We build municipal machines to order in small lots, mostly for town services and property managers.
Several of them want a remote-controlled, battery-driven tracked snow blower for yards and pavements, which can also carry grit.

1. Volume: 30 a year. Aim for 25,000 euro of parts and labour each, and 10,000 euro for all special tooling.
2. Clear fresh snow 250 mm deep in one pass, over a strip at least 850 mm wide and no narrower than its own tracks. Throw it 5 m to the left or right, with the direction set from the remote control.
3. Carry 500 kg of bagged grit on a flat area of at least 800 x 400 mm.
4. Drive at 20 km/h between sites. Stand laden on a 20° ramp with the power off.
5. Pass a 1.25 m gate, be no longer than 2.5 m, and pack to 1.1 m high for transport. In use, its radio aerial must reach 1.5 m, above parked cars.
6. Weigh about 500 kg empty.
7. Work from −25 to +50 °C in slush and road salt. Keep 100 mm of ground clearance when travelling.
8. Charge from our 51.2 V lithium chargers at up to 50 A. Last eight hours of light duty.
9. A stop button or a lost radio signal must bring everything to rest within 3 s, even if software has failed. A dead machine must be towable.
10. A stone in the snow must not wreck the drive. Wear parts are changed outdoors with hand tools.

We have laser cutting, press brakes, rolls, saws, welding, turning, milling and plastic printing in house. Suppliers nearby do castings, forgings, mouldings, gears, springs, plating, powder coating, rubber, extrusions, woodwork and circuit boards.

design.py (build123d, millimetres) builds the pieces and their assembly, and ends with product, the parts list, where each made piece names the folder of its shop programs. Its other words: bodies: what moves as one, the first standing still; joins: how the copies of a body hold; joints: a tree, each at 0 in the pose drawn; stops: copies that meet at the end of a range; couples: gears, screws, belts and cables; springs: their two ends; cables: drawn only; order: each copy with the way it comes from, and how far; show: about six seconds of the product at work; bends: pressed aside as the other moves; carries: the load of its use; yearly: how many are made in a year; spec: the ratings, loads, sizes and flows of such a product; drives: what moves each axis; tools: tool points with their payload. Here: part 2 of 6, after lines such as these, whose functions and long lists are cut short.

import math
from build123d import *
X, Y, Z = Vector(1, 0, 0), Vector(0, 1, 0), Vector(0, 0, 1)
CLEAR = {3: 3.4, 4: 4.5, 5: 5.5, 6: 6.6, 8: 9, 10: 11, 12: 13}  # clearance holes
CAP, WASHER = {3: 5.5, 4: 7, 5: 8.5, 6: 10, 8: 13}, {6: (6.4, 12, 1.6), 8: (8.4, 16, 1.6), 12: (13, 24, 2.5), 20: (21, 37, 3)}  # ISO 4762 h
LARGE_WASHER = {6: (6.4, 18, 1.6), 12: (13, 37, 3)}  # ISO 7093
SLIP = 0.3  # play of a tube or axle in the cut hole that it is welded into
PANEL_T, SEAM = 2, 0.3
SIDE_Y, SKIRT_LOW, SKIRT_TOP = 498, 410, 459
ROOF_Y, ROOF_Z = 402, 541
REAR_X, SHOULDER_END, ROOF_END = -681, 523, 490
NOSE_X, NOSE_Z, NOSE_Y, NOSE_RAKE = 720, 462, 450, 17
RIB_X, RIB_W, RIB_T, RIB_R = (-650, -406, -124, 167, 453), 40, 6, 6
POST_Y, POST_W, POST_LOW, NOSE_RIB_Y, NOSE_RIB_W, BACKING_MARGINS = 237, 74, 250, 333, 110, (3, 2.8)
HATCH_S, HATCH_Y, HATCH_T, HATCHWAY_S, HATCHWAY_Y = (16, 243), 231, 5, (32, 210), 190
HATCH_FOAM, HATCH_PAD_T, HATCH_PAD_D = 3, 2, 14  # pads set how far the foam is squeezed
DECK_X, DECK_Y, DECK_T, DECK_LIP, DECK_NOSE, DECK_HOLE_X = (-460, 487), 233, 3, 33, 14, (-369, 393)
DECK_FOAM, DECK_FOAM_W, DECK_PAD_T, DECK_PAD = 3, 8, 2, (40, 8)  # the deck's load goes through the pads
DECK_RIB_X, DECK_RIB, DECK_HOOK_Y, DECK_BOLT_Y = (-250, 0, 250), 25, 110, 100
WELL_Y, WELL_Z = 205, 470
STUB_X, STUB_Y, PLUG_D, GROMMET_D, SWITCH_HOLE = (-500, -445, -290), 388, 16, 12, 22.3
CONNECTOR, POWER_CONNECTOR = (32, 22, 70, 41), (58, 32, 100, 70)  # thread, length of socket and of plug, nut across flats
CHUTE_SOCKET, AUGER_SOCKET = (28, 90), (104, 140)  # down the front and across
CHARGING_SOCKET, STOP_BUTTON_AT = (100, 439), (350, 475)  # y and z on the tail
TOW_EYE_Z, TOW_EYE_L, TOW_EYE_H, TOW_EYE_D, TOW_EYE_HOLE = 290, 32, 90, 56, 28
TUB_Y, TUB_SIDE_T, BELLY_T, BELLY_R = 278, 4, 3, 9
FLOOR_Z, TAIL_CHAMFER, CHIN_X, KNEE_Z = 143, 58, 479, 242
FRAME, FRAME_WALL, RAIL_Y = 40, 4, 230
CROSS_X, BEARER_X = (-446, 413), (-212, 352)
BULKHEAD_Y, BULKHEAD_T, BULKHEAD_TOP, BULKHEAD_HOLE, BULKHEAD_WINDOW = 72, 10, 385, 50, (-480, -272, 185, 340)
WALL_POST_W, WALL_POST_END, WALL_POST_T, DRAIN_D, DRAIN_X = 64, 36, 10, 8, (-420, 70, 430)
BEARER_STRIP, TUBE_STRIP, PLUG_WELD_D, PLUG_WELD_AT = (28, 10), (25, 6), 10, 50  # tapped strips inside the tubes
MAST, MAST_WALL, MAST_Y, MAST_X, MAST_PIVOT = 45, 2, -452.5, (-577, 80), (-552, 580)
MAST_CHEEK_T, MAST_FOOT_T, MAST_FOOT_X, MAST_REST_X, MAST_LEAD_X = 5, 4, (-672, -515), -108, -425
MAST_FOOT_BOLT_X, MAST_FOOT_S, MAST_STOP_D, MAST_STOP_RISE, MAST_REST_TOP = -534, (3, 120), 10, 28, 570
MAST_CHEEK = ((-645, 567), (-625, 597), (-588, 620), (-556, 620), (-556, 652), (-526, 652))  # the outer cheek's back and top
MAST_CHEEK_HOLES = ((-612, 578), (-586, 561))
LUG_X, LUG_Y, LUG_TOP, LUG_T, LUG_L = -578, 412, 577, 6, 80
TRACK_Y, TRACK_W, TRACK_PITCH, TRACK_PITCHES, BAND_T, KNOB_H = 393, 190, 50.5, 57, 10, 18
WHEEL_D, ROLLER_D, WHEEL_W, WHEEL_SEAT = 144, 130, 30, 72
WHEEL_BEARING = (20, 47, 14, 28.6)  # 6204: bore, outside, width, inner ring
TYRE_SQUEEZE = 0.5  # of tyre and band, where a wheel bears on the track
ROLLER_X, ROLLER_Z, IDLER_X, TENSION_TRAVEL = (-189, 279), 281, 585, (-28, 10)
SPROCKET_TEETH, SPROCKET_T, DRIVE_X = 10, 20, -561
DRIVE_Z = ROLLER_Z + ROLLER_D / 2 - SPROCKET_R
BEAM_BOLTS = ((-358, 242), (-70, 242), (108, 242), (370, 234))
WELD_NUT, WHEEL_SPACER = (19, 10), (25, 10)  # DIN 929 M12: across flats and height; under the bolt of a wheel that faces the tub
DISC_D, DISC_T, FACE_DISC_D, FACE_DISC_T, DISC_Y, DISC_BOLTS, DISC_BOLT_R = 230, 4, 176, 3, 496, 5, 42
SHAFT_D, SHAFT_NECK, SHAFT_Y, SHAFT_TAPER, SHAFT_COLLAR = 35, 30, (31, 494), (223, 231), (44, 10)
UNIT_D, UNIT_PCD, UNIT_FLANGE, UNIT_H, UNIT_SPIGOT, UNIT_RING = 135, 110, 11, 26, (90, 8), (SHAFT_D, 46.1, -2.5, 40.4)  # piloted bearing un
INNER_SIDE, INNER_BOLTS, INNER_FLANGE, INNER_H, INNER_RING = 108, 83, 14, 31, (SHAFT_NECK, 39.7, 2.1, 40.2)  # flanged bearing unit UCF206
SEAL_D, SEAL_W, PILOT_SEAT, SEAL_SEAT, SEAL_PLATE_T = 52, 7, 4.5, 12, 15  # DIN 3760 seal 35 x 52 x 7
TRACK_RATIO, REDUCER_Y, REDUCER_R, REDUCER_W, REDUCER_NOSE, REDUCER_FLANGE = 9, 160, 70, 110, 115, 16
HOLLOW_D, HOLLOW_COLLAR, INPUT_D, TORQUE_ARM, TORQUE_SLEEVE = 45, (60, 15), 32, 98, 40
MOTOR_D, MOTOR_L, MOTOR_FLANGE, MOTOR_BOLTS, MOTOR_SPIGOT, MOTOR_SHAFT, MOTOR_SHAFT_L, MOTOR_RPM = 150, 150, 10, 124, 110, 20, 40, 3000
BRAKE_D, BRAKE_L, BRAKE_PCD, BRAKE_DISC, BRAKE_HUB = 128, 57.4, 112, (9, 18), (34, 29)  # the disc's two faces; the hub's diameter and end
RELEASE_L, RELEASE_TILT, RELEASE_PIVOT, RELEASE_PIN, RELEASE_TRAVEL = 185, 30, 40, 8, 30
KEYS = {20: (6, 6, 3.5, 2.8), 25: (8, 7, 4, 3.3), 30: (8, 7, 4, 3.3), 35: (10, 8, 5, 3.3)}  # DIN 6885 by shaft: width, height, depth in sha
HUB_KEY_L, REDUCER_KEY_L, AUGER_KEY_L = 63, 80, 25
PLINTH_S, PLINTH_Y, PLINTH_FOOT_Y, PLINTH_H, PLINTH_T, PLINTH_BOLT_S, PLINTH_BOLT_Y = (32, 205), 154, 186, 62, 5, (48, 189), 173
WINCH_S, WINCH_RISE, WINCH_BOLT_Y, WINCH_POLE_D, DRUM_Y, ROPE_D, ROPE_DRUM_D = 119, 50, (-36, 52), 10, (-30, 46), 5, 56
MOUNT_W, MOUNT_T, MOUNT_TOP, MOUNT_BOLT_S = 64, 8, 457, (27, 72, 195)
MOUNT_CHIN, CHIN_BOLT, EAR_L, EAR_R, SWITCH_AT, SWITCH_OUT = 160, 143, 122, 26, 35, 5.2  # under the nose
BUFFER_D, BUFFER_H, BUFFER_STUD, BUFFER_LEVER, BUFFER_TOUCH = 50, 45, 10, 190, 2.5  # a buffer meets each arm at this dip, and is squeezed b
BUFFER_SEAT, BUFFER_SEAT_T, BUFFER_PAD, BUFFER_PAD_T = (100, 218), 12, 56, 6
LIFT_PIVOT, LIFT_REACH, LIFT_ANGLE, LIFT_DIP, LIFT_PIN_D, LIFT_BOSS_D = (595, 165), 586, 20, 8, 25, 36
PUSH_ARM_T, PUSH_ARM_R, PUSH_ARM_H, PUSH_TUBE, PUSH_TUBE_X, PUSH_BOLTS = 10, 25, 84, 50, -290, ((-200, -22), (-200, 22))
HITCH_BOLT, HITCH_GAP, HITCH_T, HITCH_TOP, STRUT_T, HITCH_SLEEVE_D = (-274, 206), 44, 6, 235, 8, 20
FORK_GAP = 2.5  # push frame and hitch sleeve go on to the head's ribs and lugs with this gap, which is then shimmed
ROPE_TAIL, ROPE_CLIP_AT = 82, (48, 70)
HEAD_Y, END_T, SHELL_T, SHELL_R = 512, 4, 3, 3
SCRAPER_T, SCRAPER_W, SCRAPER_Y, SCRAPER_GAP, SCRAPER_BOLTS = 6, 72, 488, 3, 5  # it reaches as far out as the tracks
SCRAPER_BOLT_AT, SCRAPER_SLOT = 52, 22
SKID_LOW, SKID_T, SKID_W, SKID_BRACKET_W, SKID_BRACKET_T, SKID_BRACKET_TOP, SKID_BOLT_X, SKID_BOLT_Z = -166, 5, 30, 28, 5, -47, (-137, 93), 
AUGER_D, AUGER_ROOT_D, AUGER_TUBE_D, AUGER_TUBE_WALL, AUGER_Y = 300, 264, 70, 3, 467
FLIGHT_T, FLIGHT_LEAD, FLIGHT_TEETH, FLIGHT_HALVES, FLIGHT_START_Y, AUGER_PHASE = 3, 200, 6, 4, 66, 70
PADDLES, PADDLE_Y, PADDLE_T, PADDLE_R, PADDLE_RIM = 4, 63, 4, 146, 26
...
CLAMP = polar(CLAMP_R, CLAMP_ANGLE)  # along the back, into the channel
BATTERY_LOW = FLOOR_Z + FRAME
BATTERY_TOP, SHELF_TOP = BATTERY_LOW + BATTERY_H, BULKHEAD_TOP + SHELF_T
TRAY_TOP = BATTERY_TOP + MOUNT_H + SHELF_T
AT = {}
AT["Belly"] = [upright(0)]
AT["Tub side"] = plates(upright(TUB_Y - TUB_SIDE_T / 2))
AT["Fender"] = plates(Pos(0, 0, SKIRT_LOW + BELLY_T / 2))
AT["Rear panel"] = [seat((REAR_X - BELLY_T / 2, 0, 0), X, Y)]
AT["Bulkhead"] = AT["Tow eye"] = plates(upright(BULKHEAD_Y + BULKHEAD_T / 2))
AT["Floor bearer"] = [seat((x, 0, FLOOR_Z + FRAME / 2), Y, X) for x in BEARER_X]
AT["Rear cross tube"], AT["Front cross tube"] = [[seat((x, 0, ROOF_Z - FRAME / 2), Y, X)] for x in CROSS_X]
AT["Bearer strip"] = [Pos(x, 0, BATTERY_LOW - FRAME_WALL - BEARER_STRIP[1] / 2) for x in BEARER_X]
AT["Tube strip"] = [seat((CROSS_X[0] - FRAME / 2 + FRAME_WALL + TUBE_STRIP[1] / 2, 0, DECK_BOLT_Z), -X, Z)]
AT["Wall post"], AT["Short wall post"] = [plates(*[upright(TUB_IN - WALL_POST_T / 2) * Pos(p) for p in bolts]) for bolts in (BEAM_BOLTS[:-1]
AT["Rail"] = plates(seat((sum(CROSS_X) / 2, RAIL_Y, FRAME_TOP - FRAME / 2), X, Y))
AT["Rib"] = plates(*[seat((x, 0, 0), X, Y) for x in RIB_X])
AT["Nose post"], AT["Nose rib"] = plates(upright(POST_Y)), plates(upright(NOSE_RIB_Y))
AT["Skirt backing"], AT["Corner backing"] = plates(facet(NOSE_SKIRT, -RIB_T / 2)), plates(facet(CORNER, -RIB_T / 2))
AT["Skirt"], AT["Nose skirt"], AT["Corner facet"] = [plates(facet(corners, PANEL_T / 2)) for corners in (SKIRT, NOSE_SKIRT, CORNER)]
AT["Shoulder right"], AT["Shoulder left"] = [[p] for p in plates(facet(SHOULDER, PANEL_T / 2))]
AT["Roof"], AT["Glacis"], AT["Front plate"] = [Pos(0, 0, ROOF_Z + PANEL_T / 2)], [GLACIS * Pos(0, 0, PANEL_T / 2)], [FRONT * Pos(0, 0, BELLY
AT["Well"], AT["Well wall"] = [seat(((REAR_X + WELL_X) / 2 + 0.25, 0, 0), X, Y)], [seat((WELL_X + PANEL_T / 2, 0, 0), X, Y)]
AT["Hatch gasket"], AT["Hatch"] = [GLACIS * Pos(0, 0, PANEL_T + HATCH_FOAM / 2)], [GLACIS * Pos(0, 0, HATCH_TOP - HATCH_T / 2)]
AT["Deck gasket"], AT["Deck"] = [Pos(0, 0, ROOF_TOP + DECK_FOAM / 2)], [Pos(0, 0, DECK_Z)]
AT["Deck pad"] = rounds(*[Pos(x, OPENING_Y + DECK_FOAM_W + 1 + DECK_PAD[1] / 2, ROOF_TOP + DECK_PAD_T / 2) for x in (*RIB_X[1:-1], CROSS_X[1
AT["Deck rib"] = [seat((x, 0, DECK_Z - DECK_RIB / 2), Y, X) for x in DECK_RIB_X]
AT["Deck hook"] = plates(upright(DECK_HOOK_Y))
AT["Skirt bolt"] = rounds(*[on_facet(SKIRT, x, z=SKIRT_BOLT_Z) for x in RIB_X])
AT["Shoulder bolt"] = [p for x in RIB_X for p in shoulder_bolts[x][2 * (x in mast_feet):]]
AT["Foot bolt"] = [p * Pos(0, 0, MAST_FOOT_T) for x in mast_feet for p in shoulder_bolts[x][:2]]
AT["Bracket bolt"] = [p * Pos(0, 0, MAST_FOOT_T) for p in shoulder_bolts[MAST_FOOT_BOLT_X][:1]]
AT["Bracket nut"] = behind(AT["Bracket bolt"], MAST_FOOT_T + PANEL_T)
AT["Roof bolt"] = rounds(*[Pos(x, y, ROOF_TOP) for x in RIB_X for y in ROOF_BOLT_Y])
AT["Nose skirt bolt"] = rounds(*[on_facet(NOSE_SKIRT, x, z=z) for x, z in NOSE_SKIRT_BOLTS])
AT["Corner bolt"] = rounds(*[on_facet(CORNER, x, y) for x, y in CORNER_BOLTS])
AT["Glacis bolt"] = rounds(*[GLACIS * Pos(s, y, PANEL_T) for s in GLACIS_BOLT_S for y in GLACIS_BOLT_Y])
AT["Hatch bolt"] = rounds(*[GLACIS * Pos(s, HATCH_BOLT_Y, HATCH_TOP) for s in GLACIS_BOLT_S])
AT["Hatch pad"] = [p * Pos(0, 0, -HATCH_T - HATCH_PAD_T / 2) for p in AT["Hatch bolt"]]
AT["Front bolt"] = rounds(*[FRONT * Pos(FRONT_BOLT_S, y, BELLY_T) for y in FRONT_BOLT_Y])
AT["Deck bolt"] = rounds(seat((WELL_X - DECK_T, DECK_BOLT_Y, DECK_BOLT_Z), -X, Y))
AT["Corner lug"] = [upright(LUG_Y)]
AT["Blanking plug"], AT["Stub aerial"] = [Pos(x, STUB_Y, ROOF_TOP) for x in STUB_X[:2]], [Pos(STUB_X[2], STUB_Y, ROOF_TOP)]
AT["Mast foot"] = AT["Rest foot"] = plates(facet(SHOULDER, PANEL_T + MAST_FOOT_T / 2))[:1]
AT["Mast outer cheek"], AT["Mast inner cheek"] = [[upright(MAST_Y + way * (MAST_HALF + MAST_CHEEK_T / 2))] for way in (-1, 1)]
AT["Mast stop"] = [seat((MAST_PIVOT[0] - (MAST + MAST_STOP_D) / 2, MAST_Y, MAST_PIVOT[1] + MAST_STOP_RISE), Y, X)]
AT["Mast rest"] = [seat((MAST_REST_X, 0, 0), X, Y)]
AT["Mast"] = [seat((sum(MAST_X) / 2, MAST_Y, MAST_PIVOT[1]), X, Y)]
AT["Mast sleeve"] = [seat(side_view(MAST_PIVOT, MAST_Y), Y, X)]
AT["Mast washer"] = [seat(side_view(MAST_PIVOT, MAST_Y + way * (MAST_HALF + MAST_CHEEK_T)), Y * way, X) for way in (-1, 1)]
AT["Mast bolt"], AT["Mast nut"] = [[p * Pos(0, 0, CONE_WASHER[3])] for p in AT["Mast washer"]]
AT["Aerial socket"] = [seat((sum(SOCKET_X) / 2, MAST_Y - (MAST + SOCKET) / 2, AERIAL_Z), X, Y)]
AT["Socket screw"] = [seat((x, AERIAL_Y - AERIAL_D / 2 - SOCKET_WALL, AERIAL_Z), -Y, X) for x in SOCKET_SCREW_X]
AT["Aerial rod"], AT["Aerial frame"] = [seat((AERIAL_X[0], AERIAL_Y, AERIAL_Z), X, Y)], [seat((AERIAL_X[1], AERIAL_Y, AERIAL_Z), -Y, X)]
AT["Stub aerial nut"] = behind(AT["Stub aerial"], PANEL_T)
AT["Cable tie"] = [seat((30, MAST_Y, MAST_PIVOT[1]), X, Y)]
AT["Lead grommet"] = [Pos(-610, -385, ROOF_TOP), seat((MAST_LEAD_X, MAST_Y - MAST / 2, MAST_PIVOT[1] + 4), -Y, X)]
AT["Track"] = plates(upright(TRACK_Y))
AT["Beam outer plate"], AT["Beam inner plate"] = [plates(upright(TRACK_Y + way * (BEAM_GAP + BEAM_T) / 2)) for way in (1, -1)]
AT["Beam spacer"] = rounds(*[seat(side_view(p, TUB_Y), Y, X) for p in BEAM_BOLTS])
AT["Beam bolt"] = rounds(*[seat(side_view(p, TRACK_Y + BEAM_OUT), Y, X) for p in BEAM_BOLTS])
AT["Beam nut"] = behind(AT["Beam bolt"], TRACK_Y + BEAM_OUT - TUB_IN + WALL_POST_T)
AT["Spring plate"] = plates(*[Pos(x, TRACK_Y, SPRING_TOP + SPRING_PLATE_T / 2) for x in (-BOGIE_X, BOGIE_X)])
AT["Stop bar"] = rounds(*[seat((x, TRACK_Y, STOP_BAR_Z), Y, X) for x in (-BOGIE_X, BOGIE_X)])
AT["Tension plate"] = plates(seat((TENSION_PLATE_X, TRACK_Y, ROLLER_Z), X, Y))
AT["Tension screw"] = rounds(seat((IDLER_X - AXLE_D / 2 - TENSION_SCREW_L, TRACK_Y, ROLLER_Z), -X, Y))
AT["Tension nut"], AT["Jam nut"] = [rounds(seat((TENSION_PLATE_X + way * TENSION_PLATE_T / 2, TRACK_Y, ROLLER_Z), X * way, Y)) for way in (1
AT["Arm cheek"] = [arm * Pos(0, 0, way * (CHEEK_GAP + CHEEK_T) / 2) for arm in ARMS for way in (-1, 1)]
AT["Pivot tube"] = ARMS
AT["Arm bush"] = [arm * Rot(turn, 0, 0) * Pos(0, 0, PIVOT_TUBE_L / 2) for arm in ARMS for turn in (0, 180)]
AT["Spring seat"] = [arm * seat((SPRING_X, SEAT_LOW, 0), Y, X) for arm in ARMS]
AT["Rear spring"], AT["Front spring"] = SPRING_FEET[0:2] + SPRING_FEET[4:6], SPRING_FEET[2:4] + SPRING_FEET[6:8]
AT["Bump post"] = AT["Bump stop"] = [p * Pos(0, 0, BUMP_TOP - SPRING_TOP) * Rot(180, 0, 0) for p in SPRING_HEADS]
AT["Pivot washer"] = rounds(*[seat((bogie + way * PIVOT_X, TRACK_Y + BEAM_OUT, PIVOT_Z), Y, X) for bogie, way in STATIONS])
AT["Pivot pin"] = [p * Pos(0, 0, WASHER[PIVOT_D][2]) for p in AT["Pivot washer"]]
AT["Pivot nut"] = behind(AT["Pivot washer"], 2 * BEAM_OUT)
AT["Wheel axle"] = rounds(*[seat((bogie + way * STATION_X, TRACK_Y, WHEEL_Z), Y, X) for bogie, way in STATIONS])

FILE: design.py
AT["Roller axle"] = rounds(*[seat((x, TRACK_Y, ROLLER_Z + TYRE_SQUEEZE), Y, X) for x in ROLLER_X])
AT["Idler axle"] = AT["Idler carrier"] = rounds(seat((IDLER_X, TRACK_Y, ROLLER_Z), Y, X))
WHEELS = {"Road wheel": "Wheel axle", "Roller": "Roller axle", "Idler": "Idler axle"}
for wheel, axle in WHEELS.items():
    AT[wheel] = AT[f"{wheel} bearing outer"] = AT[f"{wheel} bearing inner"] = [p * Rot(turn, 0, 0) * Pos(0, 0, WHEEL_SEAT) for p in AT[axle] for turn in (0, 180)]
    AT[f"{wheel} bolt"] = [p * Pos(0, 0, WHEEL_BEARING[2]) for p in AT[wheel]]
AT["Wheel spacer"] = [p * Pos(0, 0, WHEEL_SPACER[1] / 2) for s in (0, 1) for p in (*AT["Roller bolt"][4 * s + 1:4 * s + 4:2], AT["Idler bolt"][2 * s + 1])]
AT["Inner wheel bolt"] = [p * Pos(0, 0, WHEEL_SPACER[1] / 2) for p in AT["Wheel spacer"]]
AT["Roller bolt"], AT["Idler bolt"] = AT["Roller bolt"][::2], AT["Idler bolt"][::2]


# Track drives
def on_drive(*ys, turn=0):
    return rounds(*[DRIVE * Pos(0, 0, y) * Rot(turn, 0, 0) for y in ys])


def grub(ring):
    """On the set screw of a bearing unit's ring."""
    return Rot(0, 0, 35) * seat((ring[0] / 2 + 6, 0, ring[3] - 5), X)


def square_of(side):
    return [Pos(x * side / 2, y * side / 2) for x in (-1, 1) for y in (-1, 1)]


unit_bolts = [Pos(polar(UNIT_PCD / 2, a)) for a in (45, 135, 225, 315)]
disc_bolts, sprocket_bolts = [[Pos(polar(DISC_BOLT_R, (k + shift) * 360 / DISC_BOLTS)) for k in range(DISC_BOLTS)] for shift in (0, 0.5)]
brake_bolts = [Pos(polar(BRAKE_PCD / 2, a)) for a in (60, 180, 300)]
brake_seats = [polar(BRAKE_PCD / 2, a) for a in (0, 120, 240)]  # in the motor
AT["Drive shaft"] = on_drive(0)
AT["Bearing unit"] = AT["Bearing unit ring"] = on_drive(TUB_IN, turn=180)
AT["Inner bearing unit"] = AT["Inner unit ring"] = on_drive(BULKHEAD_Y, turn=180)
AT["Ring screw"] = [p * grub(ring) for units in zip(AT["Bearing unit"], AT["Inner bearing unit"]) for p, ring in zip(units, (UNIT_RING, INNER_RING))]
AT["Seal plate"], AT["Shaft seal"] = on_drive(TUB_Y + SEAL_PLATE_T / 2), on_drive(TUB_Y + SEAL_SEAT, turn=180)
AT["Seal plate bolt"] = [p * q for p in on_drive(TUB_Y + SEAL_PLATE_T) for q in unit_bolts]
AT["Seal plate nut"] = behind(AT["Seal plate bolt"], SEAL_PLATE_T + TUB_SIDE_T + UNIT_FLANGE)
AT["Unit bolt"] = [p * q for p in on_drive(BULKHEAD_Y - INNER_FLANGE, turn=180) for q in square_of(INNER_BOLTS)]
AT["Reducer"], AT["Reducer output"] = rounds(REDUCER), on_drive(REDUCER_Y)
AT["Torque bolt"] = rounds(seat((DRIVE_X - TORQUE_ARM, BULKHEAD_Y, DRIVE_Z), -Y, Z))
AT["Torque nut"] = behind(AT["Torque bolt"], BULKHEAD_T + TORQUE_SLEEVE)
AT["Track motor"] = AT["Track motor rotor"] = AT["Reducer input"] = rounds(MOTOR)
AT["Motor screw"] = [p * q for p in rounds(MOTOR * Pos(0, 0, -MOTOR_FLANGE) * Rot(180, 0, 0)) for q in square_of(MOTOR_BOLTS)]
AT["Brake"], AT["Brake disc"] = rounds(BRAKE * Rot(0, 0, 90 - RELEASE_TILT)), rounds(BRAKE)
AT["Brake lever"] = [p * Pos(0, 0, RELEASE_PIVOT) for p in AT["Brake"]]
AT["Release body"] = AT["Release handle"] = [seat((TAIL_X, tip.Y, tip.Z), -X, Y) for tip in [(p * Pos(RELEASE_L, 0, 0)).position for p in AT["Brake lever"]]]
AT["Release nut"] = behind(AT["Release body"], BELLY_T)
AT["Brake screw"] = [p * Pos(0, 0, BRAKE_L) * q for p in AT["Brake"] for q in brake_bolts]
AT["Sprocket hub"], AT["Disc spacer"] = on_drive(TRACK_Y), on_drive(TRACK_Y + SPROCKET_OUT)
AT["Sprocket wheel"] = rounds(DRIVE * Pos(0, 0, TRACK_Y - SPROCKET_OUT) * Rot(0, 0, 180 / DISC_BOLTS), DRIVE * Pos(0, 0, TRACK_Y + SPROCKET_IN))
AT["Guard disc"], AT["Face disc"] = on_drive(DISC_Y + DISC_T / 2), on_drive(DISC_Y + DISC_T + FACE_DISC_T / 2)
AT["Shaft washer"] = on_drive(DISC_Y + DISC_T + FACE_DISC_T)
AT["Shaft bolt"] = [p * Pos(0, 0, LARGE_WASHER[12][2]) for p in AT["Shaft washer"]]
AT["Disc bolt"] = [p * q for p in AT["Shaft washer"] for q in disc_bolts]
AT["Sprocket washer"] = [p * q for p in on_drive(TRACK_Y - SPROCKET_OUT, turn=180) for q in sprocket_bolts]
AT["Sprocket bolt"] = [p * Pos(0, 0, WASHER[8][2]) for p in AT["Sprocket washer"]]


def key_seat(d, z):
    """On the floor of a keyway in a shaft along z."""
    return seat((d / 2 - KEYS[d][2], 0, z), X, Z)


def over_key(bore, length, z=0):
    """On a set screw that bears on a hub's key."""
    return key_seat(bore, z) * Pos(0, 0, KEYS[bore][1] + length)


COLLAR_SCREW_Z = -(REDUCER_W + HOLLOW_COLLAR[1]) / 2
AT["Hub key"] = rounds(DRIVE * key_seat(SHAFT_D, TRACK_Y))
AT["Reducer key"] = rounds(DRIVE * key_seat(SHAFT_NECK, REDUCER_KEY_END - REDUCER_KEY_L / 2))

# Winch and hitch
AT["Plinth"], AT["Winch"], AT["Winch drum"] = [GLACIS], [WINCH], [WINCH]
AT["Terminal boot"] = [WINCH * seat(WINCH_POLES[0], -Y, X)]
AT["Plinth bolt"] = rounds(*[GLACIS * Pos(s, PLINTH_BOLT_Y, HATCH_TOP + PLINTH_T) for s in PLINTH_BOLT_S])
AT["Plinth nut"] = behind(AT["Plinth bolt"], PLINTH_T + HATCH_T)
AT["Winch bolt"] = [GLACIS * Pos(WINCH_S, y, PLINTH_H - PLINTH_T) * Rot(180, 0, 0) for y in WINCH_BOLT_Y]
AT["Mount"] = plates(upright(POST_Y))
AT["Mount inner ear"], AT["Mount outer ear"] = [plates(upright(POST_Y + way * (MOUNT_W - MOUNT_T) / 2)) for way in (-1, 1)]
AT["Lift buffer"] = rounds(Pos(LIFT_PIVOT[0] + BUFFER_LEVER, POST_Y, BUFFER_LOW))
AT["Buffer seat"] = [p * Pos(0, 0, -BUFFER_SEAT_T / 2) for p in AT["Lift buffer"]]
AT["Buffer pad"] = rounds(HEAD * Pos(BUFFER_LEVER - LIFT_REACH, POST_Y, PAD_LOW + BUFFER_PAD_T / 2))
AT["Mount bolt"] = rounds(*[FRONT * Pos(s, POST_Y, BELLY_T + MOUNT_T) for s in MOUNT_BOLT_S])
AT["Mount nut"] = behind(AT["Mount bolt"], MOUNT_T + BELLY_T + RIB_T)
AT["Chin bolt"] = rounds(seat(side_view(KNEE - CHIN_WAY * CHIN_BOLT - CHIN_IN * (BELLY_T + MOUNT_T), POST_Y), side_view(-CHIN_IN), Y))
AT["Chin washer"], AT["Chin nut"] = [behind(AT["Chin bolt"], MOUNT_T + BELLY_T + t) for t in (0, WASHER[12][2])]
AT["Lift switch"] = rounds(seat(side_view(KNEE - CHIN_WAY * SWITCH_AT, POST_Y), side_view(CHIN_IN), Y))
AT["Lift boss"] = rounds(seat(side_view(LIFT_PIVOT, POST_Y), Y, side_view(CHIN_WAY)))
AT["Lift bush"] = [p * Rot(turn, 0, 0) * Pos(0, 0, LIFT_BOSS_L / 2) for p in AT["Lift boss"] for turn in (0, 180)]
AT["Lift pin"] = behind(AT["Lift boss"], MOUNT_W / 2)  # from inboard, clear of the track
AT["Lift nut"] = behind(AT["Lift pin"], MOUNT_W)
AT["Push arm"], AT["Push tube"] = plates(HEAD * upright(POST_Y)), [HEAD * seat((PUSH_TUBE_X, 0, 0), Y, X)]
AT["Strut"] = plates(HEAD * upright(HITCH_GAP / 2 + HITCH_T + FORK_GAP + STRUT_T / 2))
AT["Push bolt"] = rounds(*[HEAD * seat(side_view(p, POST_Y + PUSH_ARM_T / 2), Y, X) for p in PUSH_BOLTS])
AT["Push shim"], AT["Push nut"] = behind(AT["Push bolt"], PUSH_ARM_T), behind(AT["Push bolt"], PUSH_ARM_T + FORK_GAP + STRUT_T)
AT["Hitch shim"] = rounds(HEAD * seat(side_view(HITCH_BOLT, HITCH_GAP / 2 + HITCH_T), Y, X))
AT["Hitch bolt"], AT["Hitch nut"] = [[p * Pos(0, 0, FORK_GAP + STRUT_T)] for p in AT["Hitch shim"]]
ROPE_EYE = (HEAD * Pos(side_view(HITCH_BOLT))).position
to_drum = WINCH.position - ROPE_EYE
ROPE_WAY = to_drum.normalized().rotate(Axis.Y, math.degrees(math.asin((ROPE_DRUM_D + ROPE_D) / 2 / to_drum.length)))
ROPE_START = ROPE_EYE + ROPE_WAY * to_drum.dot(ROPE_WAY)
AT["Rope end"], AT["Hitch sleeve"], AT["Sleeve shim"] = [[seat(ROPE_EYE + Y * y, Y, ROPE_WAY)] for y in (0, -FORK_GAP / 2, HITCH_GAP / 2 - FORK_GAP)]
AT["Rope clip"] = [AT["Rope end"][0] * Pos(at, 0, 0) for at in ROPE_CLIP_AT]

# Blower head
AT["Shell"], AT["End plate right"], AT["End plate left"] = [HEAD * upright(0)], [HEAD], [HEAD]
AT["Head rib"] = plates(HEAD * upright(POST_Y - FORK_GAP - (PUSH_ARM_T + STRUT_T) / 2))
AT["Hitch lug"], AT["Cable stay"] = plates(HEAD * upright((HITCH_GAP + HITCH_T) / 2)), [HEAD * upright(STAY_Y)]
AT["Scraper"] = [SCRAPER]
AT["Scraper bolt"] = [SCRAPER * Pos((k - (SCRAPER_BOLTS - 1) / 2) * 2 * (SCRAPER_Y - 40) / (SCRAPER_BOLTS - 1), SCRAPER_BOLT_AT, SHELL_T) for k in range(SCRAPER_BOLTS)]
AT["Scraper nut"] = behind(AT["Scraper bolt"], SHELL_T + SCRAPER_T)
AT["Skid"] = plates(HEAD * upright(END_OUT + SKID_BRACKET_T - SKID_W / 2))
AT["Skid rear bracket"] = AT["Skid front bracket"] = plates(HEAD * upright(END_OUT + SKID_BRACKET_T / 2))
AT["Skid washer"] = rounds(*[HEAD * seat((x, END_OUT + SKID_BRACKET_T, SKID_BOLT_Z), Y, X) for x in SKID_BOLT_X])
AT["Skid bolt"] = [p * Pos(0, 0, 1.6) for p in AT["Skid washer"]]
AT["Skid nut"] = behind(AT["Skid washer"], SKID_BRACKET_T + END_T)
AT["Auger tube"], AT["Auger hub"] = [AUGER], rounds(AUGER * Pos(0, 0, AUGER_Y))
flights = rounds(*[HEAD * seat((0, FLIGHT_START_Y + k * FLIGHT_LEAD / 2, 0), Y, side_view(polar(1, AUGER_PHASE + 180 * (k + start)))) for k in range(FLIGHT_HALVES) for start in (0, 1)])
AT["Flight right"], AT["Flight left"] = flights[:2 * FLIGHT_HALVES], flights[2 * FLIGHT_HALVES:]
AT["Paddle"] = [HEAD * seat((0, 0, 0), side_view(polar(1, AUGER_PHASE + k * 360 / PADDLES)), Y) for k in range(PADDLES)]
AT["Idle stub"], AT["Drive stub"] = [[p] for p in rounds(AUGER)]
AT["Shear bolt"] = rounds(AUGER * seat((-AUGER_HUB_D / 2, 0, SHEAR_Y), -X, Z))
AT["Shear nut"] = behind(AT["Shear bolt"], AUGER_HUB_D)
AT["Auger bearing outer"] = AT["Auger bearing inner"] = rounds(AUGER * Pos(0, 0, AUGER_BEARING_Y))
AT["Auger circlip"] = [HEAD * seat((0, AUGER_BEARING_Y - CIRCLIP_T, 0), Y, X)]
housings = rounds(HEAD * seat((0, END_OUT, 0), Y, X))
AT["Closed housing"], AT["Open housing"] = housings[:1], housings[1:]
AT["Housing bolt"] = [p * Pos(way * HOUSING_BOLT_R, 0, HOUSING_T) for p in housings for way in (-1, 1)]
AT["Housing nut"] = behind(AT["Housing bolt"], HOUSING_T + END_T)
AT["Auger sleeve"] = [AUGER * Pos(0, 0, SLEEVE_Y[0])]
AT["Auger key"], AT["Auger pulley"] = [AUGER * key_seat(AUGER_BEARING[0], AUGER_KEY_Y)], [AUGER * Pos(0, 0, BELT_Y)]
AT["Auger belt"] = [HEAD * upright(BELT_Y) * Rot(0, 0, BELT_ANGLE)]
AT["Auger motor"], AT["Auger motor rotor"] = [HEAD * seat(side_view(AUGER_MOTOR_AT, END_OUT), Y, X)], [AUGER_ROTOR]
AT["Auger pinion"] = [AUGER_ROTOR * Pos(0, 0, BELT_Y - END_OUT)]
AT["Auger motor bolt"] = [AT["Auger motor"][0] * Pos(0, 0, CRADLE_T) * p for p in square_of(AUGER_MOTOR_BOLTS)]
AT["Wheel set screw"] = [p * over_key(SHAFT_NECK, 12, COLLAR_SCREW_Z) for p in AT["Reducer output"]] + [AT["Auger pulley"][0] * over_key(AUGER_BEARING[0], 12)]
AT["Pinion set screw"] = [AT["Auger pinion"][0] * over_key(MOTOR_SHAFT, 6)]
AT["Cradle plate"], AT["Cradle base"] = [HEAD * upright(END_OUT + CRADLE_T / 2)], [HEAD * upright((COVER_Y + END_OUT) / 2)]
AT["Cradle bolt"] = [HEAD * seat(side_view(p, END_OUT + CRADLE_T), Y, X) for p in CRADLE_BOLTS]
AT["Cradle nut"] = behind(AT["Cradle bolt"], CRADLE_T + END_T)
AT["Cover"], AT["Cover end"] = [HEAD * upright((COVER_Y + END_OUT + CRADLE_T) / 2)], [HEAD * upright(COVER_Y + COVER_T / 2)]
AT["Cover baffle"] = [HEAD * upright(BAFFLE_Y)]
AT["Cover rear bolt"] = [HEAD * Pos(COVER_REAR - 13, y, BASE_TOP + COVER_T) for y in COVER_BOLT_Y]
AT["Cover front bolt"] = [BASE_SLOPE * Pos(COVER_FRONT - BASE_KNEE - 13, y, 0) * Rot(180, 0, 0) for y in COVER_BOLT_Y]
AT["Cover nut"], AT["Base nut"] = [behind(AT[name], BASE_T + COVER_T) for name in ("Cover front bolt", "Cover rear bolt")]
AT["Guard rim"], AT["Guard face"] = [[HEAD * upright(y) * Rot(0, 0, BELT_ANGLE)] for y in (sum(GUARD_Y) / 2, GUARD_Y[1] + GUARD_T / 2)]
AT["Guard post"], AT["Guard bolt"] = [[HEAD * seat(side_view(polar(r, BELT_ANGLE), y), Y, X) for r in GUARD_POSTS] for y in (END_OUT + CRADLE_T, GUARD_Y[1] + GUARD_T)]

# Chute
AT["Outlet"], AT["Outlet ring"], AT["Slip ring"] = [OUTLET], [OUTLET * Pos(0, 0, RING_TOP - RING_T / 2)], [OUTLET * Pos(0, 0, RING_TOP + SLIP_T / 2)]
AT["Chute motor bracket"], AT["Chute motor"], AT["Chute motor shaft"] = [CHUTE_MOTOR * Pos(0, 0, END_T / 2)], [CHUTE_MOTOR], [CHUTE_MOTOR]
AT["Chute motor screw"] = [CHUTE_MOTOR * Pos(x, y, END_T) for x, y in CHUTE_MOTOR_BOLTS]

AT["Gear guard"], AT["Gear lid"] = [[CHUTE_MOTOR * Pos(0, 0, END_T + z)] for z in (0, GEAR_GUARD_H + GEAR_LID_T / 2)]
AT["Gear guard screw"] = [AT["Gear lid"][0] * Pos(GEAR_GUARD_SCREW[0], way * GEAR_GUARD_SCREW[1], GEAR_LID_T / 2) for way in (-1, 1)]
PINION_LOW = GEAR_LOW - 0.5 - BRACKET_Z
AT["Chute pinion"], AT["Pinion washer"], AT["Pinion screw"] = [[CHUTE_MOTOR * Pos(0, 0, PINION_LOW + z)] for z in (GEAR_T / 2, GEAR_T, GEAR_T + 1.6)]
AT["Chute flange"], AT["Collar"] = [CHUTE * Pos(0, 0, -FLANGE_T / 2)], [OUTLET * Rot(0, 0, COLLAR_SEAM)]
AT["Chute sector"] = [CHUTE * Pos(0, 0, GEAR_LOW + GEAR_T / 2)]
AT["Chute handle"] = [CHUTE * Rot(0, 0, HANDLE_TURN[0]) * upright(-KEEPER_R) * Rot(0, HANDLE_TURN[1], 0)]
AT["Keeper bolt"] = [CHUTE * Rot(0, 0, angle) * Pos(KEEPER_R, 0, 0) for angle in KEEPERS]
AT["Keeper"] = [p * Pos(-KEEPER_R, 0, GEAR_LOW - KEEPER_T / 2) for p in AT["Keeper bolt"]]
AT["Keeper nut"] = behind(AT["Keeper bolt"], KEEPER_T - GEAR_LOW)
AT["Chute foot"], AT["Chute middle"], AT["Chute top"] = [[p] for p in RUNS]
AT["Chute bolt"] = [CHUTE * seat((0, way * (COLLAR_D / 2 + CHUTE_T), COLLAR_H - 11), Y * way, X) for way in (-1, 1)]
AT["Chute nut"] = behind(AT["Chute bolt"], CHUTE_T + COLLAR_T + 0.15)
AT["Chute tab"], AT["Chute stud"] = [RUNS[0] * seat((-CHUTE_T - TAB_T / 2, 0, 0), X, Y)], [RUNS[0] * seat((0, 0, TAB_STUD), -X, Y)]
AT["Stud nut"] = [AT["Chute stud"][0] * Pos(0, 0, CHUTE_T + TAB_T)]
AT["Deflector"] = AT["Hinge fixed leaf"] = AT["Hinge moving leaf"] = [HINGE]
AT["Chute rivet"], AT["Deflector rivet"] = [[HINGE * seat((x, k * RIVET_PITCH, z), -X, Y) for k in (-1, 0, 1)] for x, z in ((-LEAF_T / 2, -16), (-LEAF_T / 2 - CHUTE_T, 13))]
AT["Clamp washer"] = [HINGE * seat((CLAMP.Y, way * (DEFLECTOR_Y + CHUTE_T), CLAMP.X), Y * way, X) for way in (-1, 1)]
AT["Clamp screw"] = [p * Pos(0, 0, 1.6) for p in AT["Clamp washer"]]
AT["Clamp nut"] = behind(AT["Clamp washer"], DEFLECTOR_Y + CHUTE_T - COLLAR_D / 2)

# Electrics
AT["Battery"] = [Pos(0, 0, BATTERY_LOW)]
AT["Battery screw"] = rounds(*[Pos(x, BATTERY_BOLT_Y, BATTERY_LOW + 4) for x in BEARER_X])
AT["Shelf"], AT["Tray"] = [Pos(0, 0, SHELF_TOP - SHELF_T / 2)], [seat((sum(TRAY_X) / 2, 0, TRAY_TOP - SHELF_T), X, Y)]
AT["Shelf screw"] = rounds(*[Pos(x, BULKHEAD_Y + BULKHEAD_T / 2, SHELF_TOP) for x in SHELF_BOLT_X])
AT["Tray mount"], AT["Tray screw"] = [rounds(*[Pos(x, y, z) for x, y in TRAY_BOLTS]) for z in (BATTERY_TOP, TRAY_TOP)]
AT["Track controller"], AT["Auger controller"] = rounds(Pos(*CONTROLLER_AT, SHELF_TOP)), [FRONT * seat((NOSE_UNIT_S, 0, -SINK_H), -Z, -Y)]
AT["Heat sink"] = [p * seat((0, 0, -gap), X, -Y) for name, gap in (("Track controller", SHELF_T), ("Auger controller", 0)) for p in AT[name]]
AT["Auger brake"] = [FRONT * seat((NOSE_UNIT_S, AUGER_BRAKE_Y, 0), -Z, X)]
for unit, x in SHELF_UNITS.items():
    AT[unit] = [seat((x, 0, SHELF_TOP), Z, Y)]
AT["Main fuse"] = [seat((-165, -40, BATTERY_TOP), Z, Y)]
TRAY_UNITS = {"Braking chopper": (235, 95), "Converter": (90, 135), "Control fuse": (-50, -172), "Safety relay": (-45, 110), "Receiver": (-50, -125),
              "Winch converter": (105, -122), "Auxiliary fuses": (255, -60), "Winch relay": (255, -125), "Chute driver": (255, 0)}
for unit, (x, y) in TRAY_UNITS.items():
    AT[unit] = [Pos(x, y, TRAY_TOP)]
AT["Control box"] = [Pos(20, 6, TRAY_TOP)]
AT["Control board"], AT["Box lid"] = [[AT["Control box"][0] * Pos(0, 0, z)] for z in (BOARD_RISE, BOX[2])]
AT["Lid screw"] = [AT["Box lid"][0] * Pos(x * BOX_SCREWS[0] / 2, y * BOX_SCREWS[1] / 2, BOX_LID - 4) for x in (-1, 1) for y in (-1, 1)]
AT["Board screw"] = [AT["Control board"][0] * Pos(x * BOARD_HOLES[0] / 2, y * BOARD_HOLES[1] / 2, BOARD_T) for x in (-1, 1) for y in (-1, 1)]


def ears(*names):
    """The two screws that hold each of these boxed units."""
    length = lambda name: BOX[0] + 24 if name == "Control box" else UNITS["Motor controller" if "controller" in name else name][0]
    return [p * Pos(way * (length(name) / 2 - 6), 0, 3) for name in names for p in AT[name] for way in (-1, 1)]


def entry(name):
    """The place where a cable goes through the control box's wall, with z outward."""
    end = name in ENTRIES[1]
    return seat(((2 * end - 1) * BOX[0] / 2, (list(ENTRIES[end]).index(name) - (len(ENTRIES[end]) - 1) / 2) * ENTRY_PITCH, ENTRY_Z), X * (2 * end - 1))


AT["Shelf unit screw"], AT["Sink screw"] = ears(*SHELF_UNITS), ears("Track controller")
AT["Nose sink screw"], AT["Nose unit screw"] = ears("Auger controller"), ears("Auger brake")
AT["Sink nut"] = behind(AT["Sink screw"], 3 + SHELF_T + SINK_T)
AT["Nose unit nut"] = behind(AT["Nose sink screw"], 3 + SINK_H + BELLY_T) + behind(AT["Nose unit screw"], 3 + BELLY_T)
AT["Tray unit screw"] = ears(*TRAY_UNITS, "Control box")
AT["Shelf unit nut"], AT["Tray unit nut"] = [behind(AT[name], 3 + SHELF_T) for name in ("Shelf unit screw", "Tray unit screw")]
AT["Fuse screw"] = ears("Main fuse")
AT["Stop button"] = AT["Stop button contacts"] = rounds(seat((TAIL_X, *STOP_BUTTON_AT), -X, Y))
AT["Isolator"] = AT["Isolator key"] = [Pos(-525, -20, WELL_Z)]
AT["Chute socket"], AT["Auger socket"] = AT["Chute plug"], AT["Auger plug"] = [[FRONT * Pos(*at, BELLY_T)] for at in (CHUTE_SOCKET, AUGER_SOCKET)]
AT["Charging socket"] = AT["Charging cap"] = [seat((TAIL_X, *CHARGING_SOCKET), -X, Z)]
AT["Socket nut"], AT["Auger socket nut"] = behind(AT["Chute socket"] + AT["Charging socket"], BELLY_T), behind(AT["Auger socket"], BELLY_T)
AT["Winch grommet"] = [GLACIS * Pos(s, y, HATCH_TOP) for s, y in ((90, 115), (90, 95), (WINCH_S, sum(DRUM_Y) / 2))]
AT["Side grommet"] = rounds(*[seat(side_view(at, TUB_Y), Y, X) for at in (SIDE_GROMMET, STOP_GROMMET)])

# Cooling
AT["Fan frame"] = AT["Fan rotor"] = [seat((TAIL_X, way * FAN_AT[0], FAN_AT[1]), -X, -Y) for way in (-1, 1)]
AT["Fan plate"], AT["Fan hood"] = [[p * Pos(0, 0, z) for p in AT["Fan frame"]] for z in (FAN_PLATE_T / 2, FAN_PLATE_T)]
AT["Fan screw"] = [p * Pos(0, 0, -FAN_T) * Rot(180, 0, 0) * q for p in AT["Fan frame"] for q in square_of(FAN_SCREWS)]
AT["Fan plate bolt"] = [p * Pos(x * FAN_BOLTS[0] / 2, y * FAN_BOLTS[1] / 2, 0) for p in AT["Fan hood"] for x in (-1, 1) for y in (-1, 1)]
AT["Fan plate nut"] = behind(AT["Fan plate bolt"], FAN_PLATE_T + BELLY_T)


# ---------------------------------------------------------------- hull weldment

def make_belly():
    with BuildPart() as belly:
        add(strip(BELLY, 2 * TUB_Y, BELLY_T, BELLY_R))
        bores(CLEAR[12], "Belly", "Mount bolt", "Chin bolt", "Lift switch")
        bores(POWER_CONNECTOR[0] + SLIP, "Belly", "Auger socket", depth=BELLY_T)
        with Locations(*[seat((x, FLOOR_Z, y), Y) for x in DRAIN_X for y in (-POST_Y, 0, POST_Y)]):
            Cylinder(DRAIN_D / 2, 3 * BELLY_T, mode=Mode.SUBTRACT)  # melt water runs out
        bores(CLEAR[5], "Belly", "Nose sink screw", "Nose unit screw", depth=2 * SINK_H)
        bores(8.7, "Belly", "Fan plate bolt", depth=FAN_PLATE_T + BELLY_T)
        with BuildSketch(*map(Plane, local("Belly", ["Fan frame"]))):
            RectangleRounded(FAN + 2, FAN + 2, 5)
        extrude(amount=-BELLY_T, mode=Mode.SUBTRACT)
        for at, down, (count, length) in (((KNEE + CHIN) / 2, -CHIN_WAY, CHIN_SLOTS), (Vector(NOSE_X, NOSE_Z) + polar(NOSE_UNIT_S, -90 - NOSE_RAKE), polar(1, -90 - NOSE_RAKE), SINK_SLOTS)):
            with BuildSketch(Plane(at, down, Z.cross(down))):
                with GridLocations(0, SLOT_PITCH, 1, count):
                    SlotOverall(length, SLOT_W)  # the cooling air leaves under the nose, and through the auger controller's heat sink
            extrude(amount=BELLY_T, mode=Mode.SUBTRACT)
    return belly.part


def make_tub_side():
    brow = ROOF_END + RIB_T * (NOSE_X - ROOF_END) / (ROOF_Z - NOSE_Z)
    with BuildPart() as side:
        with BuildSketch() as plate:
            outline([*BELLY[1:-1], (REAR_X, FRAME_TOP), (brow, FRAME_TOP), (NOSE_X, NOSE_Z)])
            fillet(corners_at(plate, *BELLY[1:-1]), BELLY_R)
            holes(CLEAR[12], "Tub side", "Beam nut", "Seal plate bolt")
            holes(UNIT_SPIGOT[0] + SLIP, "Tub side", "Seal plate")
            holes(GROMMET_D, "Tub side", "Side grommet")
        extrude(amount=TUB_SIDE_T / 2, both=True)
    return side.part


def make_fender():
    with BuildPart() as fender:
        with BuildSketch():
            outline([(REAR_X, TUB_Y), (JAW.X, TUB_Y), (JAW.X, JAW.Y), (HEM.X, HEM.Y), (REAR_X, SIDE_Y)])
        extrude(amount=BELLY_T / 2, both=True)
    return fender.part


def make_rear_panel():
    half = [(SIDE_Y, SKIRT_LOW), (SIDE_Y, SKIRT_TOP), (ROOF_Y, ROOF_Z), (WELL_Y, ROOF_Z), (WELL_Y, WELL_Z)]
    with BuildPart() as panel:
        with BuildSketch():
            outline(half + [(-y, z) for y, z in half[::-1]])
            holes(SWITCH_HOLE, "Rear panel", "Stop button", "Release body")
            holes(CONNECTOR[0] + SLIP, "Rear panel", "Charging socket")
        extrude(amount=BELLY_T / 2, both=True)
    return panel.part


def make_bulkhead():
    """Carries the inner bearing of a drive shaft, the reducer's torque arm and the shelf."""
    front = BEARER_X[0] - FRAME / 2
    with BuildPart() as bulkhead:
        with BuildSketch() as plate:
            outline([(front, FLOOR_Z), *BELLY[3:5], (REAR_X, BULKHEAD_TOP), (front, BULKHEAD_TOP)])
            fillet(corners_at(plate, *BELLY[3:5]), BELLY_R)
            with Locations((DRIVE_X, DRIVE_Z)):
                Circle(BULKHEAD_HOLE / 2, mode=Mode.SUBTRACT)
            window(*BULKHEAD_WINDOW, 25, mode=Mode.SUBTRACT)
            holes(10, "Bulkhead", "Unit bolt")
            holes(CLEAR[12], "Bulkhead", "Torque bolt")
        extrude(amount=BULKHEAD_T / 2, both=True)
        bores(5, "Bulkhead", "Shelf screw", depth=SHELF_T + 14)
    return bulkhead.part


def make_tow_eye():
    """On the tail, in line with a bulkhead."""
    eye, r = Vector(TAIL_X - TOW_EYE_L, TOW_EYE_Z), TOW_EYE_D / 2
    with BuildPart() as lug:
        with BuildSketch():
            outline([(TAIL_X, TOW_EYE_Z - TOW_EYE_H / 2), (TAIL_X, TOW_EYE_Z + TOW_EYE_H / 2), eye + polar(r, 115), eye + polar(r, 245)])
            with Locations(eye):
                Circle(r)
                Circle(TOW_EYE_HOLE / 2, mode=Mode.SUBTRACT)
        extrude(amount=BULKHEAD_T / 2, both=True)
    return lug.part

def strip_tube(name, strip_name, d, screw):
    """A frame tube with a tapped strip inside: holes for the screws, and two for the plug welds."""
    with BuildPart() as tube:
        add(box_tube(FRAME, FRAME_WALL, 2 * TUB_IN))
        bores(CLEAR[d], name, screw)
        with Locations(*[local(name, [strip_name])[-1] * Pos(0, way * PLUG_WELD_AT, FRAME / 4) for way in (-1, 1)]):
            Cylinder(PLUG_WELD_D / 2, FRAME / 2, mode=Mode.SUBTRACT)
    return tube.part


def tapped_strip(section, d, screw_y):
    width, t = section
    with BuildPart() as bar:
        with BuildSketch():
            Rectangle(width, 2 * screw_y + width)
            with GridLocations(0, 2 * screw_y, 1, 2):
                Circle(d / 2, mode=Mode.SUBTRACT)
        extrude(amount=t / 2, both=True)
    return bar.part


def make_floor_bearer():
    return strip_tube("Floor bearer", "Bearer strip", 8, "Battery screw")


def make_bearer_strip():
    return tapped_strip(BEARER_STRIP, 8, BATTERY_BOLT_Y)


def make_rear_cross_tube():
    return strip_tube("Rear cross tube", "Tube strip", 6, "Deck bolt")


def make_tube_strip():
    return tapped_strip(TUBE_STRIP, 6, DECK_BOLT_Y)


def wall_post(bolt_z, low):
    """Takes the moment of a beam bolt from the tub's wall to the floor and the fender."""
    with BuildPart() as post:
        with BuildSketch():
            half = [(WALL_POST_END / 2, low - bolt_z), (WALL_POST_W / 2, -20), (WALL_POST_W / 2, 20), (WALL_POST_END / 2, SKIRT_LOW - bolt_z)]
            outline(half + [(-x, z) for x, z in half[::-1]])
            Circle(CLEAR[12] / 2, mode=Mode.SUBTRACT)
        extrude(amount=WALL_POST_T / 2, both=True)
    return post.part


def make_wall_post():
    return wall_post(BEAM_BOLTS[0][1], FLOOR_Z)


def make_short_wall_post():
    return wall_post(BEAM_BOLTS[-1][1], FLOOR_Z + FRAME)


def make_front_cross_tube():
    return box_tube(FRAME, FRAME_WALL, 2 * TUB_IN)


def make_rail():
    return box_tube(FRAME, FRAME_WALL, OPENING_X[1] - OPENING_X[0])


def make_rib():
    """Skirt, shoulder and roof are bolted to it."""
    with BuildPart() as rib:
        add(strip([(SIDE_Y, FENDER_TOP), (SIDE_Y, SKIRT_TOP), (ROOF_Y, ROOF_Z), (OPENING_Y, ROOF_Z)], RIB_W, RIB_T, RIB_R))
        bores(6, "Rib", "Skirt bolt", "Shoulder bolt", "Roof bolt", depth=PANEL_T + RIB_T + 1)
    return rib.part


def nose_strip(low, width):
    return strip([(front_x(low), low), (NOSE_X, NOSE_Z), Vector(ROOF_END, ROOF_Z) + Vector(NOSE_X - ROOF_END, NOSE_Z - ROOF_Z).normalized() * 18], width, RIB_T, RIB_R)


def make_nose_post():
    with BuildPart() as post:
        add(nose_strip(POST_LOW, POST_W))
        bores(6, "Nose post", "Glacis bolt", "Hatch bolt", depth=HATCH_TOP + RIB_T + 1)
        bores(CLEAR[12], "Nose post", "Mount bolt", depth=MOUNT_T + BELLY_T + RIB_T + 1)
    return post.part


def make_nose_rib():
    with BuildPart() as rib:
        add(nose_strip(FENDER_TOP, NOSE_RIB_W))
        bores(6, "Nose rib", "Glacis bolt", "Front bolt", depth=BELLY_T + RIB_T + 1)
        mirror(about=Plane.XY, mode=Mode.INTERSECT)  # tapped for either side
    return rib.part


def make_skirt_backing():
    with BuildPart() as backing:
        with BuildSketch():
            facet_outline("Skirt backing", NOSE_SKIRT, BACKING_MARGINS[0])
            holes(6, "Skirt backing", "Nose skirt bolt")
        extrude(amount=RIB_T / 2, both=True)
    return backing.part


def make_corner_backing():
    with BuildPart() as backing:
        with BuildSketch():
            facet_outline("Corner backing", CORNER, BACKING_MARGINS[1])
            holes(6, "Corner backing", "Corner bolt")
        extrude(amount=RIB_T / 2, both=True)
    return backing.part


# ---------------------------------------------------------------- panels

def hull_panel(name, corners, *bolts):
    with BuildPart() as panel:
        with BuildSketch():
            facet_outline(name, corners, SEAM)
            holes(CLEAR[6], name, *bolts)
        extrude(amount=PANEL_T / 2, both=True)
    return panel.part


def make_skirt():
    return hull_panel("Skirt", SKIRT, "Skirt bolt")


def make_shoulder_left():
    return hull_panel("Shoulder left", SHOULDER, "Shoulder bolt")


def make_shoulder_right():
    return hull_panel("Shoulder right", [mirrored(c) for c in SHOULDER], "Shoulder bolt", "Foot bolt", "Bracket bolt")


def make_nose_skirt():
    return hull_panel("Nose skirt", NOSE_SKIRT, "Nose skirt bolt")


def make_corner_facet():
    return hull_panel("Corner facet", CORNER, "Corner bolt")


def make_roof():
    with BuildPart() as roof:
        with BuildSketch():
            window(SHOULDER[3].X, ROOF_END - SEAM, SEAM - ROOF_Y, ROOF_Y - SEAM)
            window(*OPENING_X, -OPENING_Y, OPENING_Y, 6, mode=Mode.SUBTRACT)
            window(TAIL_X, WELL_X, -WELL_Y, WELL_Y, mode=Mode.SUBTRACT)
            holes(CLEAR[6], "Roof", "Roof bolt")
            holes(PLUG_D, "Roof", "Blanking plug")
            holes(GROMMET_D, "Roof", "Lead grommet")
            holes(CLEAR[8], "Roof", "Stub aerial")
        extrude(amount=PANEL_T / 2, both=True)
    return roof.part


def make_well():
    """The open tray behind the deck, with the isolator."""
    with BuildPart() as well:
        add(strip([(WELL_Y, ROOF_Z), (WELL_Y, WELL_Z), (-WELL_Y, WELL_Z), (-WELL_Y, ROOF_Z)], WELL_X - REAR_X - 0.5, PANEL_T, PANEL_T))
        bores(SWITCH_HOLE, "Well", "Isolator")
    return well.part


def make_well_wall():
    with BuildPart() as wall:
        with BuildSketch():
            window(-WELL_Y - PANEL_T, WELL_Y + PANEL_T, WELL_Z - PANEL_T, ROOF_Z)
            holes(CLEAR[6], "Well wall", "Deck bolt")
        extrude(amount=PANEL_T / 2, both=True)
    return wall.part


def make_glacis():
    with BuildPart() as glacis:
        with BuildSketch():
            window(SEAM, GLACIS_L - SEAM, SEAM - ROOF_Y, ROOF_Y - SEAM)
            window(*HATCHWAY_S, -HATCHWAY_Y, HATCHWAY_Y, 6, mode=Mode.SUBTRACT)
            holes(CLEAR[6], "Glacis", "Glacis bolt", "Hatch bolt")
        extrude(amount=PANEL_T / 2, both=True)
    return glacis.part


def make_front_plate():
    with BuildPart() as front:
        with BuildSketch():
            facet_outline("Front plate", (BROW, TIP, JAW, *map(mirrored, (JAW, TIP, BROW))), SEAM)
            holes(CLEAR[6], "Front plate", "Front bolt")
            holes(CONNECTOR[0] + SLIP, "Front plate", "Chute socket")
            with Locations(*[(MOUNT_BOLT_S[0], way * POST_Y) for way in (-1, 1)]):
                Circle(CLEAR[12] / 2, mode=Mode.SUBTRACT)
        extrude(amount=BELLY_T / 2, both=True)
    return front.part


def make_hatch_gasket():  # closed-cell EPDM at its free thickness
    with BuildPart() as gasket:
        with BuildSketch():
            window(HATCH_S[0] + 2, HATCH_S[1] - 2, 2 - HATCH_Y, HATCH_Y - 2, 3)
            window(*HATCHWAY_S, -HATCHWAY_Y, HATCHWAY_Y, 6, mode=Mode.SUBTRACT)
            holes(HATCH_PAD_D + 1, "Hatch gasket", "Hatch bolt")
        extrude(amount=HATCH_FOAM / 2, both=True)
    return gasket.part


def make_hatch_pad():
    return flat_ring(HATCH_PAD_D, CLEAR[6], HATCH_PAD_T)


def make_hatch():
    with BuildPart() as hatch:
        with BuildSketch():
            window(*HATCH_S, -HATCH_Y, HATCH_Y, 3)
            holes(CLEAR[6], "Hatch", "Hatch bolt")
            holes(CLEAR[8], "Hatch", "Plinth bolt")
            holes(GROMMET_D, "Hatch", "Winch grommet")
        extrude(amount=HATCH_T / 2, both=True)
    return hatch.part


def make_deck_gasket():  # closed-cell EPDM at its free thickness
    with BuildPart() as gasket:
        with BuildSketch():
            window(*OPENING_X, -OPENING_Y, OPENING_Y, 6)
            offset(amount=DECK_FOAM_W)
            window(*OPENING_X, -OPENING_Y, OPENING_Y, 6, mode=Mode.SUBTRACT)
        extrude(amount=DECK_FOAM / 2, both=True)
    return gasket.part


def make_deck_pad():
    with BuildPart() as pad:
        Box(*DECK_PAD, DECK_PAD_T)
    return pad.part


def make_deck():
    """The load deck and lid of the hull: a lip along each side, with lashing holes, and a tail that is bolted in the well."""
    tail = WELL_X + DECK_T
    with BuildPart() as deck:
        with Locations(seat((sum(DECK_X) / 2, 0, 0), X, Y)):
            add(strip([(-DECK_Y, DECK_LIP), (-DECK_Y, 0), (DECK_Y, 0), (DECK_Y, DECK_LIP)], DECK_X[1] - DECK_X[0], DECK_T, DECK_T))
        with Locations(upright(0)):
            add(strip([(WELL_X, DECK_BOLT_Z - DECK_Z - 14), (WELL_X, 0), (tail + 10, 0)], 2 * (WELL_Y - 10), DECK_T, DECK_T))
        block(DECK_X[1], DECK_X[1] + DECK_NOSE, 3 * DECK_T - DECK_Y, DECK_Y - 3 * DECK_T, 0, DECK_T)  # the nose reaches over the roof's seam
        with Locations(*[seat((x, 0, DECK_LIP - 14), Y, X) for x in DECK_HOLE_X]):
            Cylinder(5, 3 * DECK_Y, mode=Mode.SUBTRACT)
        bores(CLEAR[6], "Deck", "Deck bolt", depth=DECK_T)
    return deck.part


def make_deck_rib():
    return box_tube(DECK_RIB, 2, 2 * OPENING_Y - 12)


def make_deck_hook():
    """Reaches under the front cross tube; the deck slides back to come off."""
    back, under = OPENING_X[1] - 5, ROOF_Z - FRAME - 0.2
    with BuildPart() as hook:
        with BuildSketch() as plate:
            outline([(back - 36, DECK_Z), (back, DECK_Z), (back, under), (back + 15, under), (back + 21, under - 4), (back + 21, under - 17), (back - 20, under - 17)])
            fillet(corners_at(plate, (back, under)), 3)
        extrude(amount=LUG_T / 2, both=True)
    return hook.part


def shoulder_z(y, rise):
    """The height of what lies this far off the shoulder's inner face."""
    return SKIRT_TOP + (abs(y) - SIDE_Y) * SLOPE.Z / SLOPE.Y - rise / SLOPE.Y


def make_corner_lug():
    """An eye for a flag or a light strap; the robot is lifted by slings under its tub."""
    low = shoulder_z(LUG_Y - LUG_T / 2, PANEL_T)
    with BuildPart() as lug:
        with BuildSketch() as plate:
            outline([(LUG_X - LUG_L / 2, low), (LUG_X + LUG_L / 2, low), (LUG_X + 14, LUG_TOP), (LUG_X - 14, LUG_TOP)])
            fillet(plate.vertices().group_by(Axis.Y)[-1], 12)
            with Locations((LUG_X, LUG_TOP - 18)):
                Circle(8, mode=Mode.SUBTRACT)
        extrude(amount=LUG_T / 2, both=True)
    return lug.part


# ---------------------------------------------------------------- aerial mast

def foot_plate(name, x0, x1, *bolts):
    with BuildPart() as foot:
        with BuildSketch():
            window(x0 - SHOULDER[0].X, x1 - SHOULDER[0].X, -MAST_FOOT_S[0], -MAST_FOOT_S[1], 4)
            holes(CLEAR[6], name, *bolts)
        extrude(amount=MAST_FOOT_T / 2, both=True)
    return foot.part


def make_mast_foot():
    return foot_plate("Mast foot", *MAST_FOOT_X, "Foot bolt", "Bracket bolt")


def make_rest_foot():
    return foot_plate("Rest foot", RIB_X[2] - 12, MAST_REST_X + 10, "Foot bolt")


def make_mast_outer_cheek():
    low, (front, top) = shoulder_z(MAST_Y - MAST_HALF, PANEL_T + MAST_FOOT_T), MAST_CHEEK[-1]
    with BuildPart() as cheek:
        with BuildSketch() as plate:
            outline([(RIB_X[0] - 10, low), *MAST_CHEEK, (front, low)])
            fillet(corners_at(plate, *MAST_CHEEK[:3]), 30)
            fillet(corners_at(plate, *MAST_CHEEK[3:]), 3)
            holes(CLEAR[10], "Mast outer cheek", "Mast bolt")
            holes(MAST_STOP_D + SLIP, "Mast outer cheek", "Mast stop")
            with Locations((front - 15, top - 11), (MAST_CHEEK[1][0], low + 14), *MAST_CHEEK_HOLES):
                Circle(4, mode=Mode.SUBTRACT)
        extrude(amount=MAST_CHEEK_T / 2, both=True)
    return cheek.part


def make_mast_inner_cheek():
    low, front, top = shoulder_z(MAST_Y + MAST_HALF + MAST_CHEEK_T, PANEL_T + MAST_FOOT_T), MAST_CHEEK[-1][0], MAST_CHEEK[2][1]
    with BuildPart() as cheek:
        with BuildSketch() as plate:
            outline([(RIB_X[0] + 22, low), (MAST_CHEEK[2][0] - 10, top), (front, top), (front, low)])
            fillet(plate.vertices().group_by(Axis.Y)[-1], 14)
            holes(CLEAR[10], "Mast inner cheek", "Mast nut")
            holes(MAST_STOP_D + SLIP, "Mast inner cheek", "Mast stop")
        extrude(amount=MAST_CHEEK_T / 2, both=True)
    return cheek.part


def round_bar(d, length):
    with BuildPart() as bar:
        Cylinder(d / 2, length)
    return bar.part


def make_mast_stop():
    return round_bar(MAST_STOP_D, 2 * (MAST_HALF + MAST_CHEEK_T))


def make_mast_rest():
    outer, inner, rise = MAST_Y - MAST / 2 - 7, MAST_Y + MAST / 2 + 7, PANEL_T + MAST_FOOT_T
    with BuildPart() as rest:
        with BuildSketch():
            outline([(outer - 10, shoulder_z(outer - 10, rise)), (inner + 6, shoulder_z(inner + 6, rise)), (inner, MAST_REST_TOP), (outer, MAST_REST_TOP)])
            window(MAST_Y - MAST / 2 - 1, MAST_Y + MAST / 2 + 1, MAST_PIVOT[1] - MAST / 2, MAST_PIVOT[1], mode=Mode.SUBTRACT)
        extrude(amount=MAST_CHEEK_T / 2, both=True)
    return rest.part
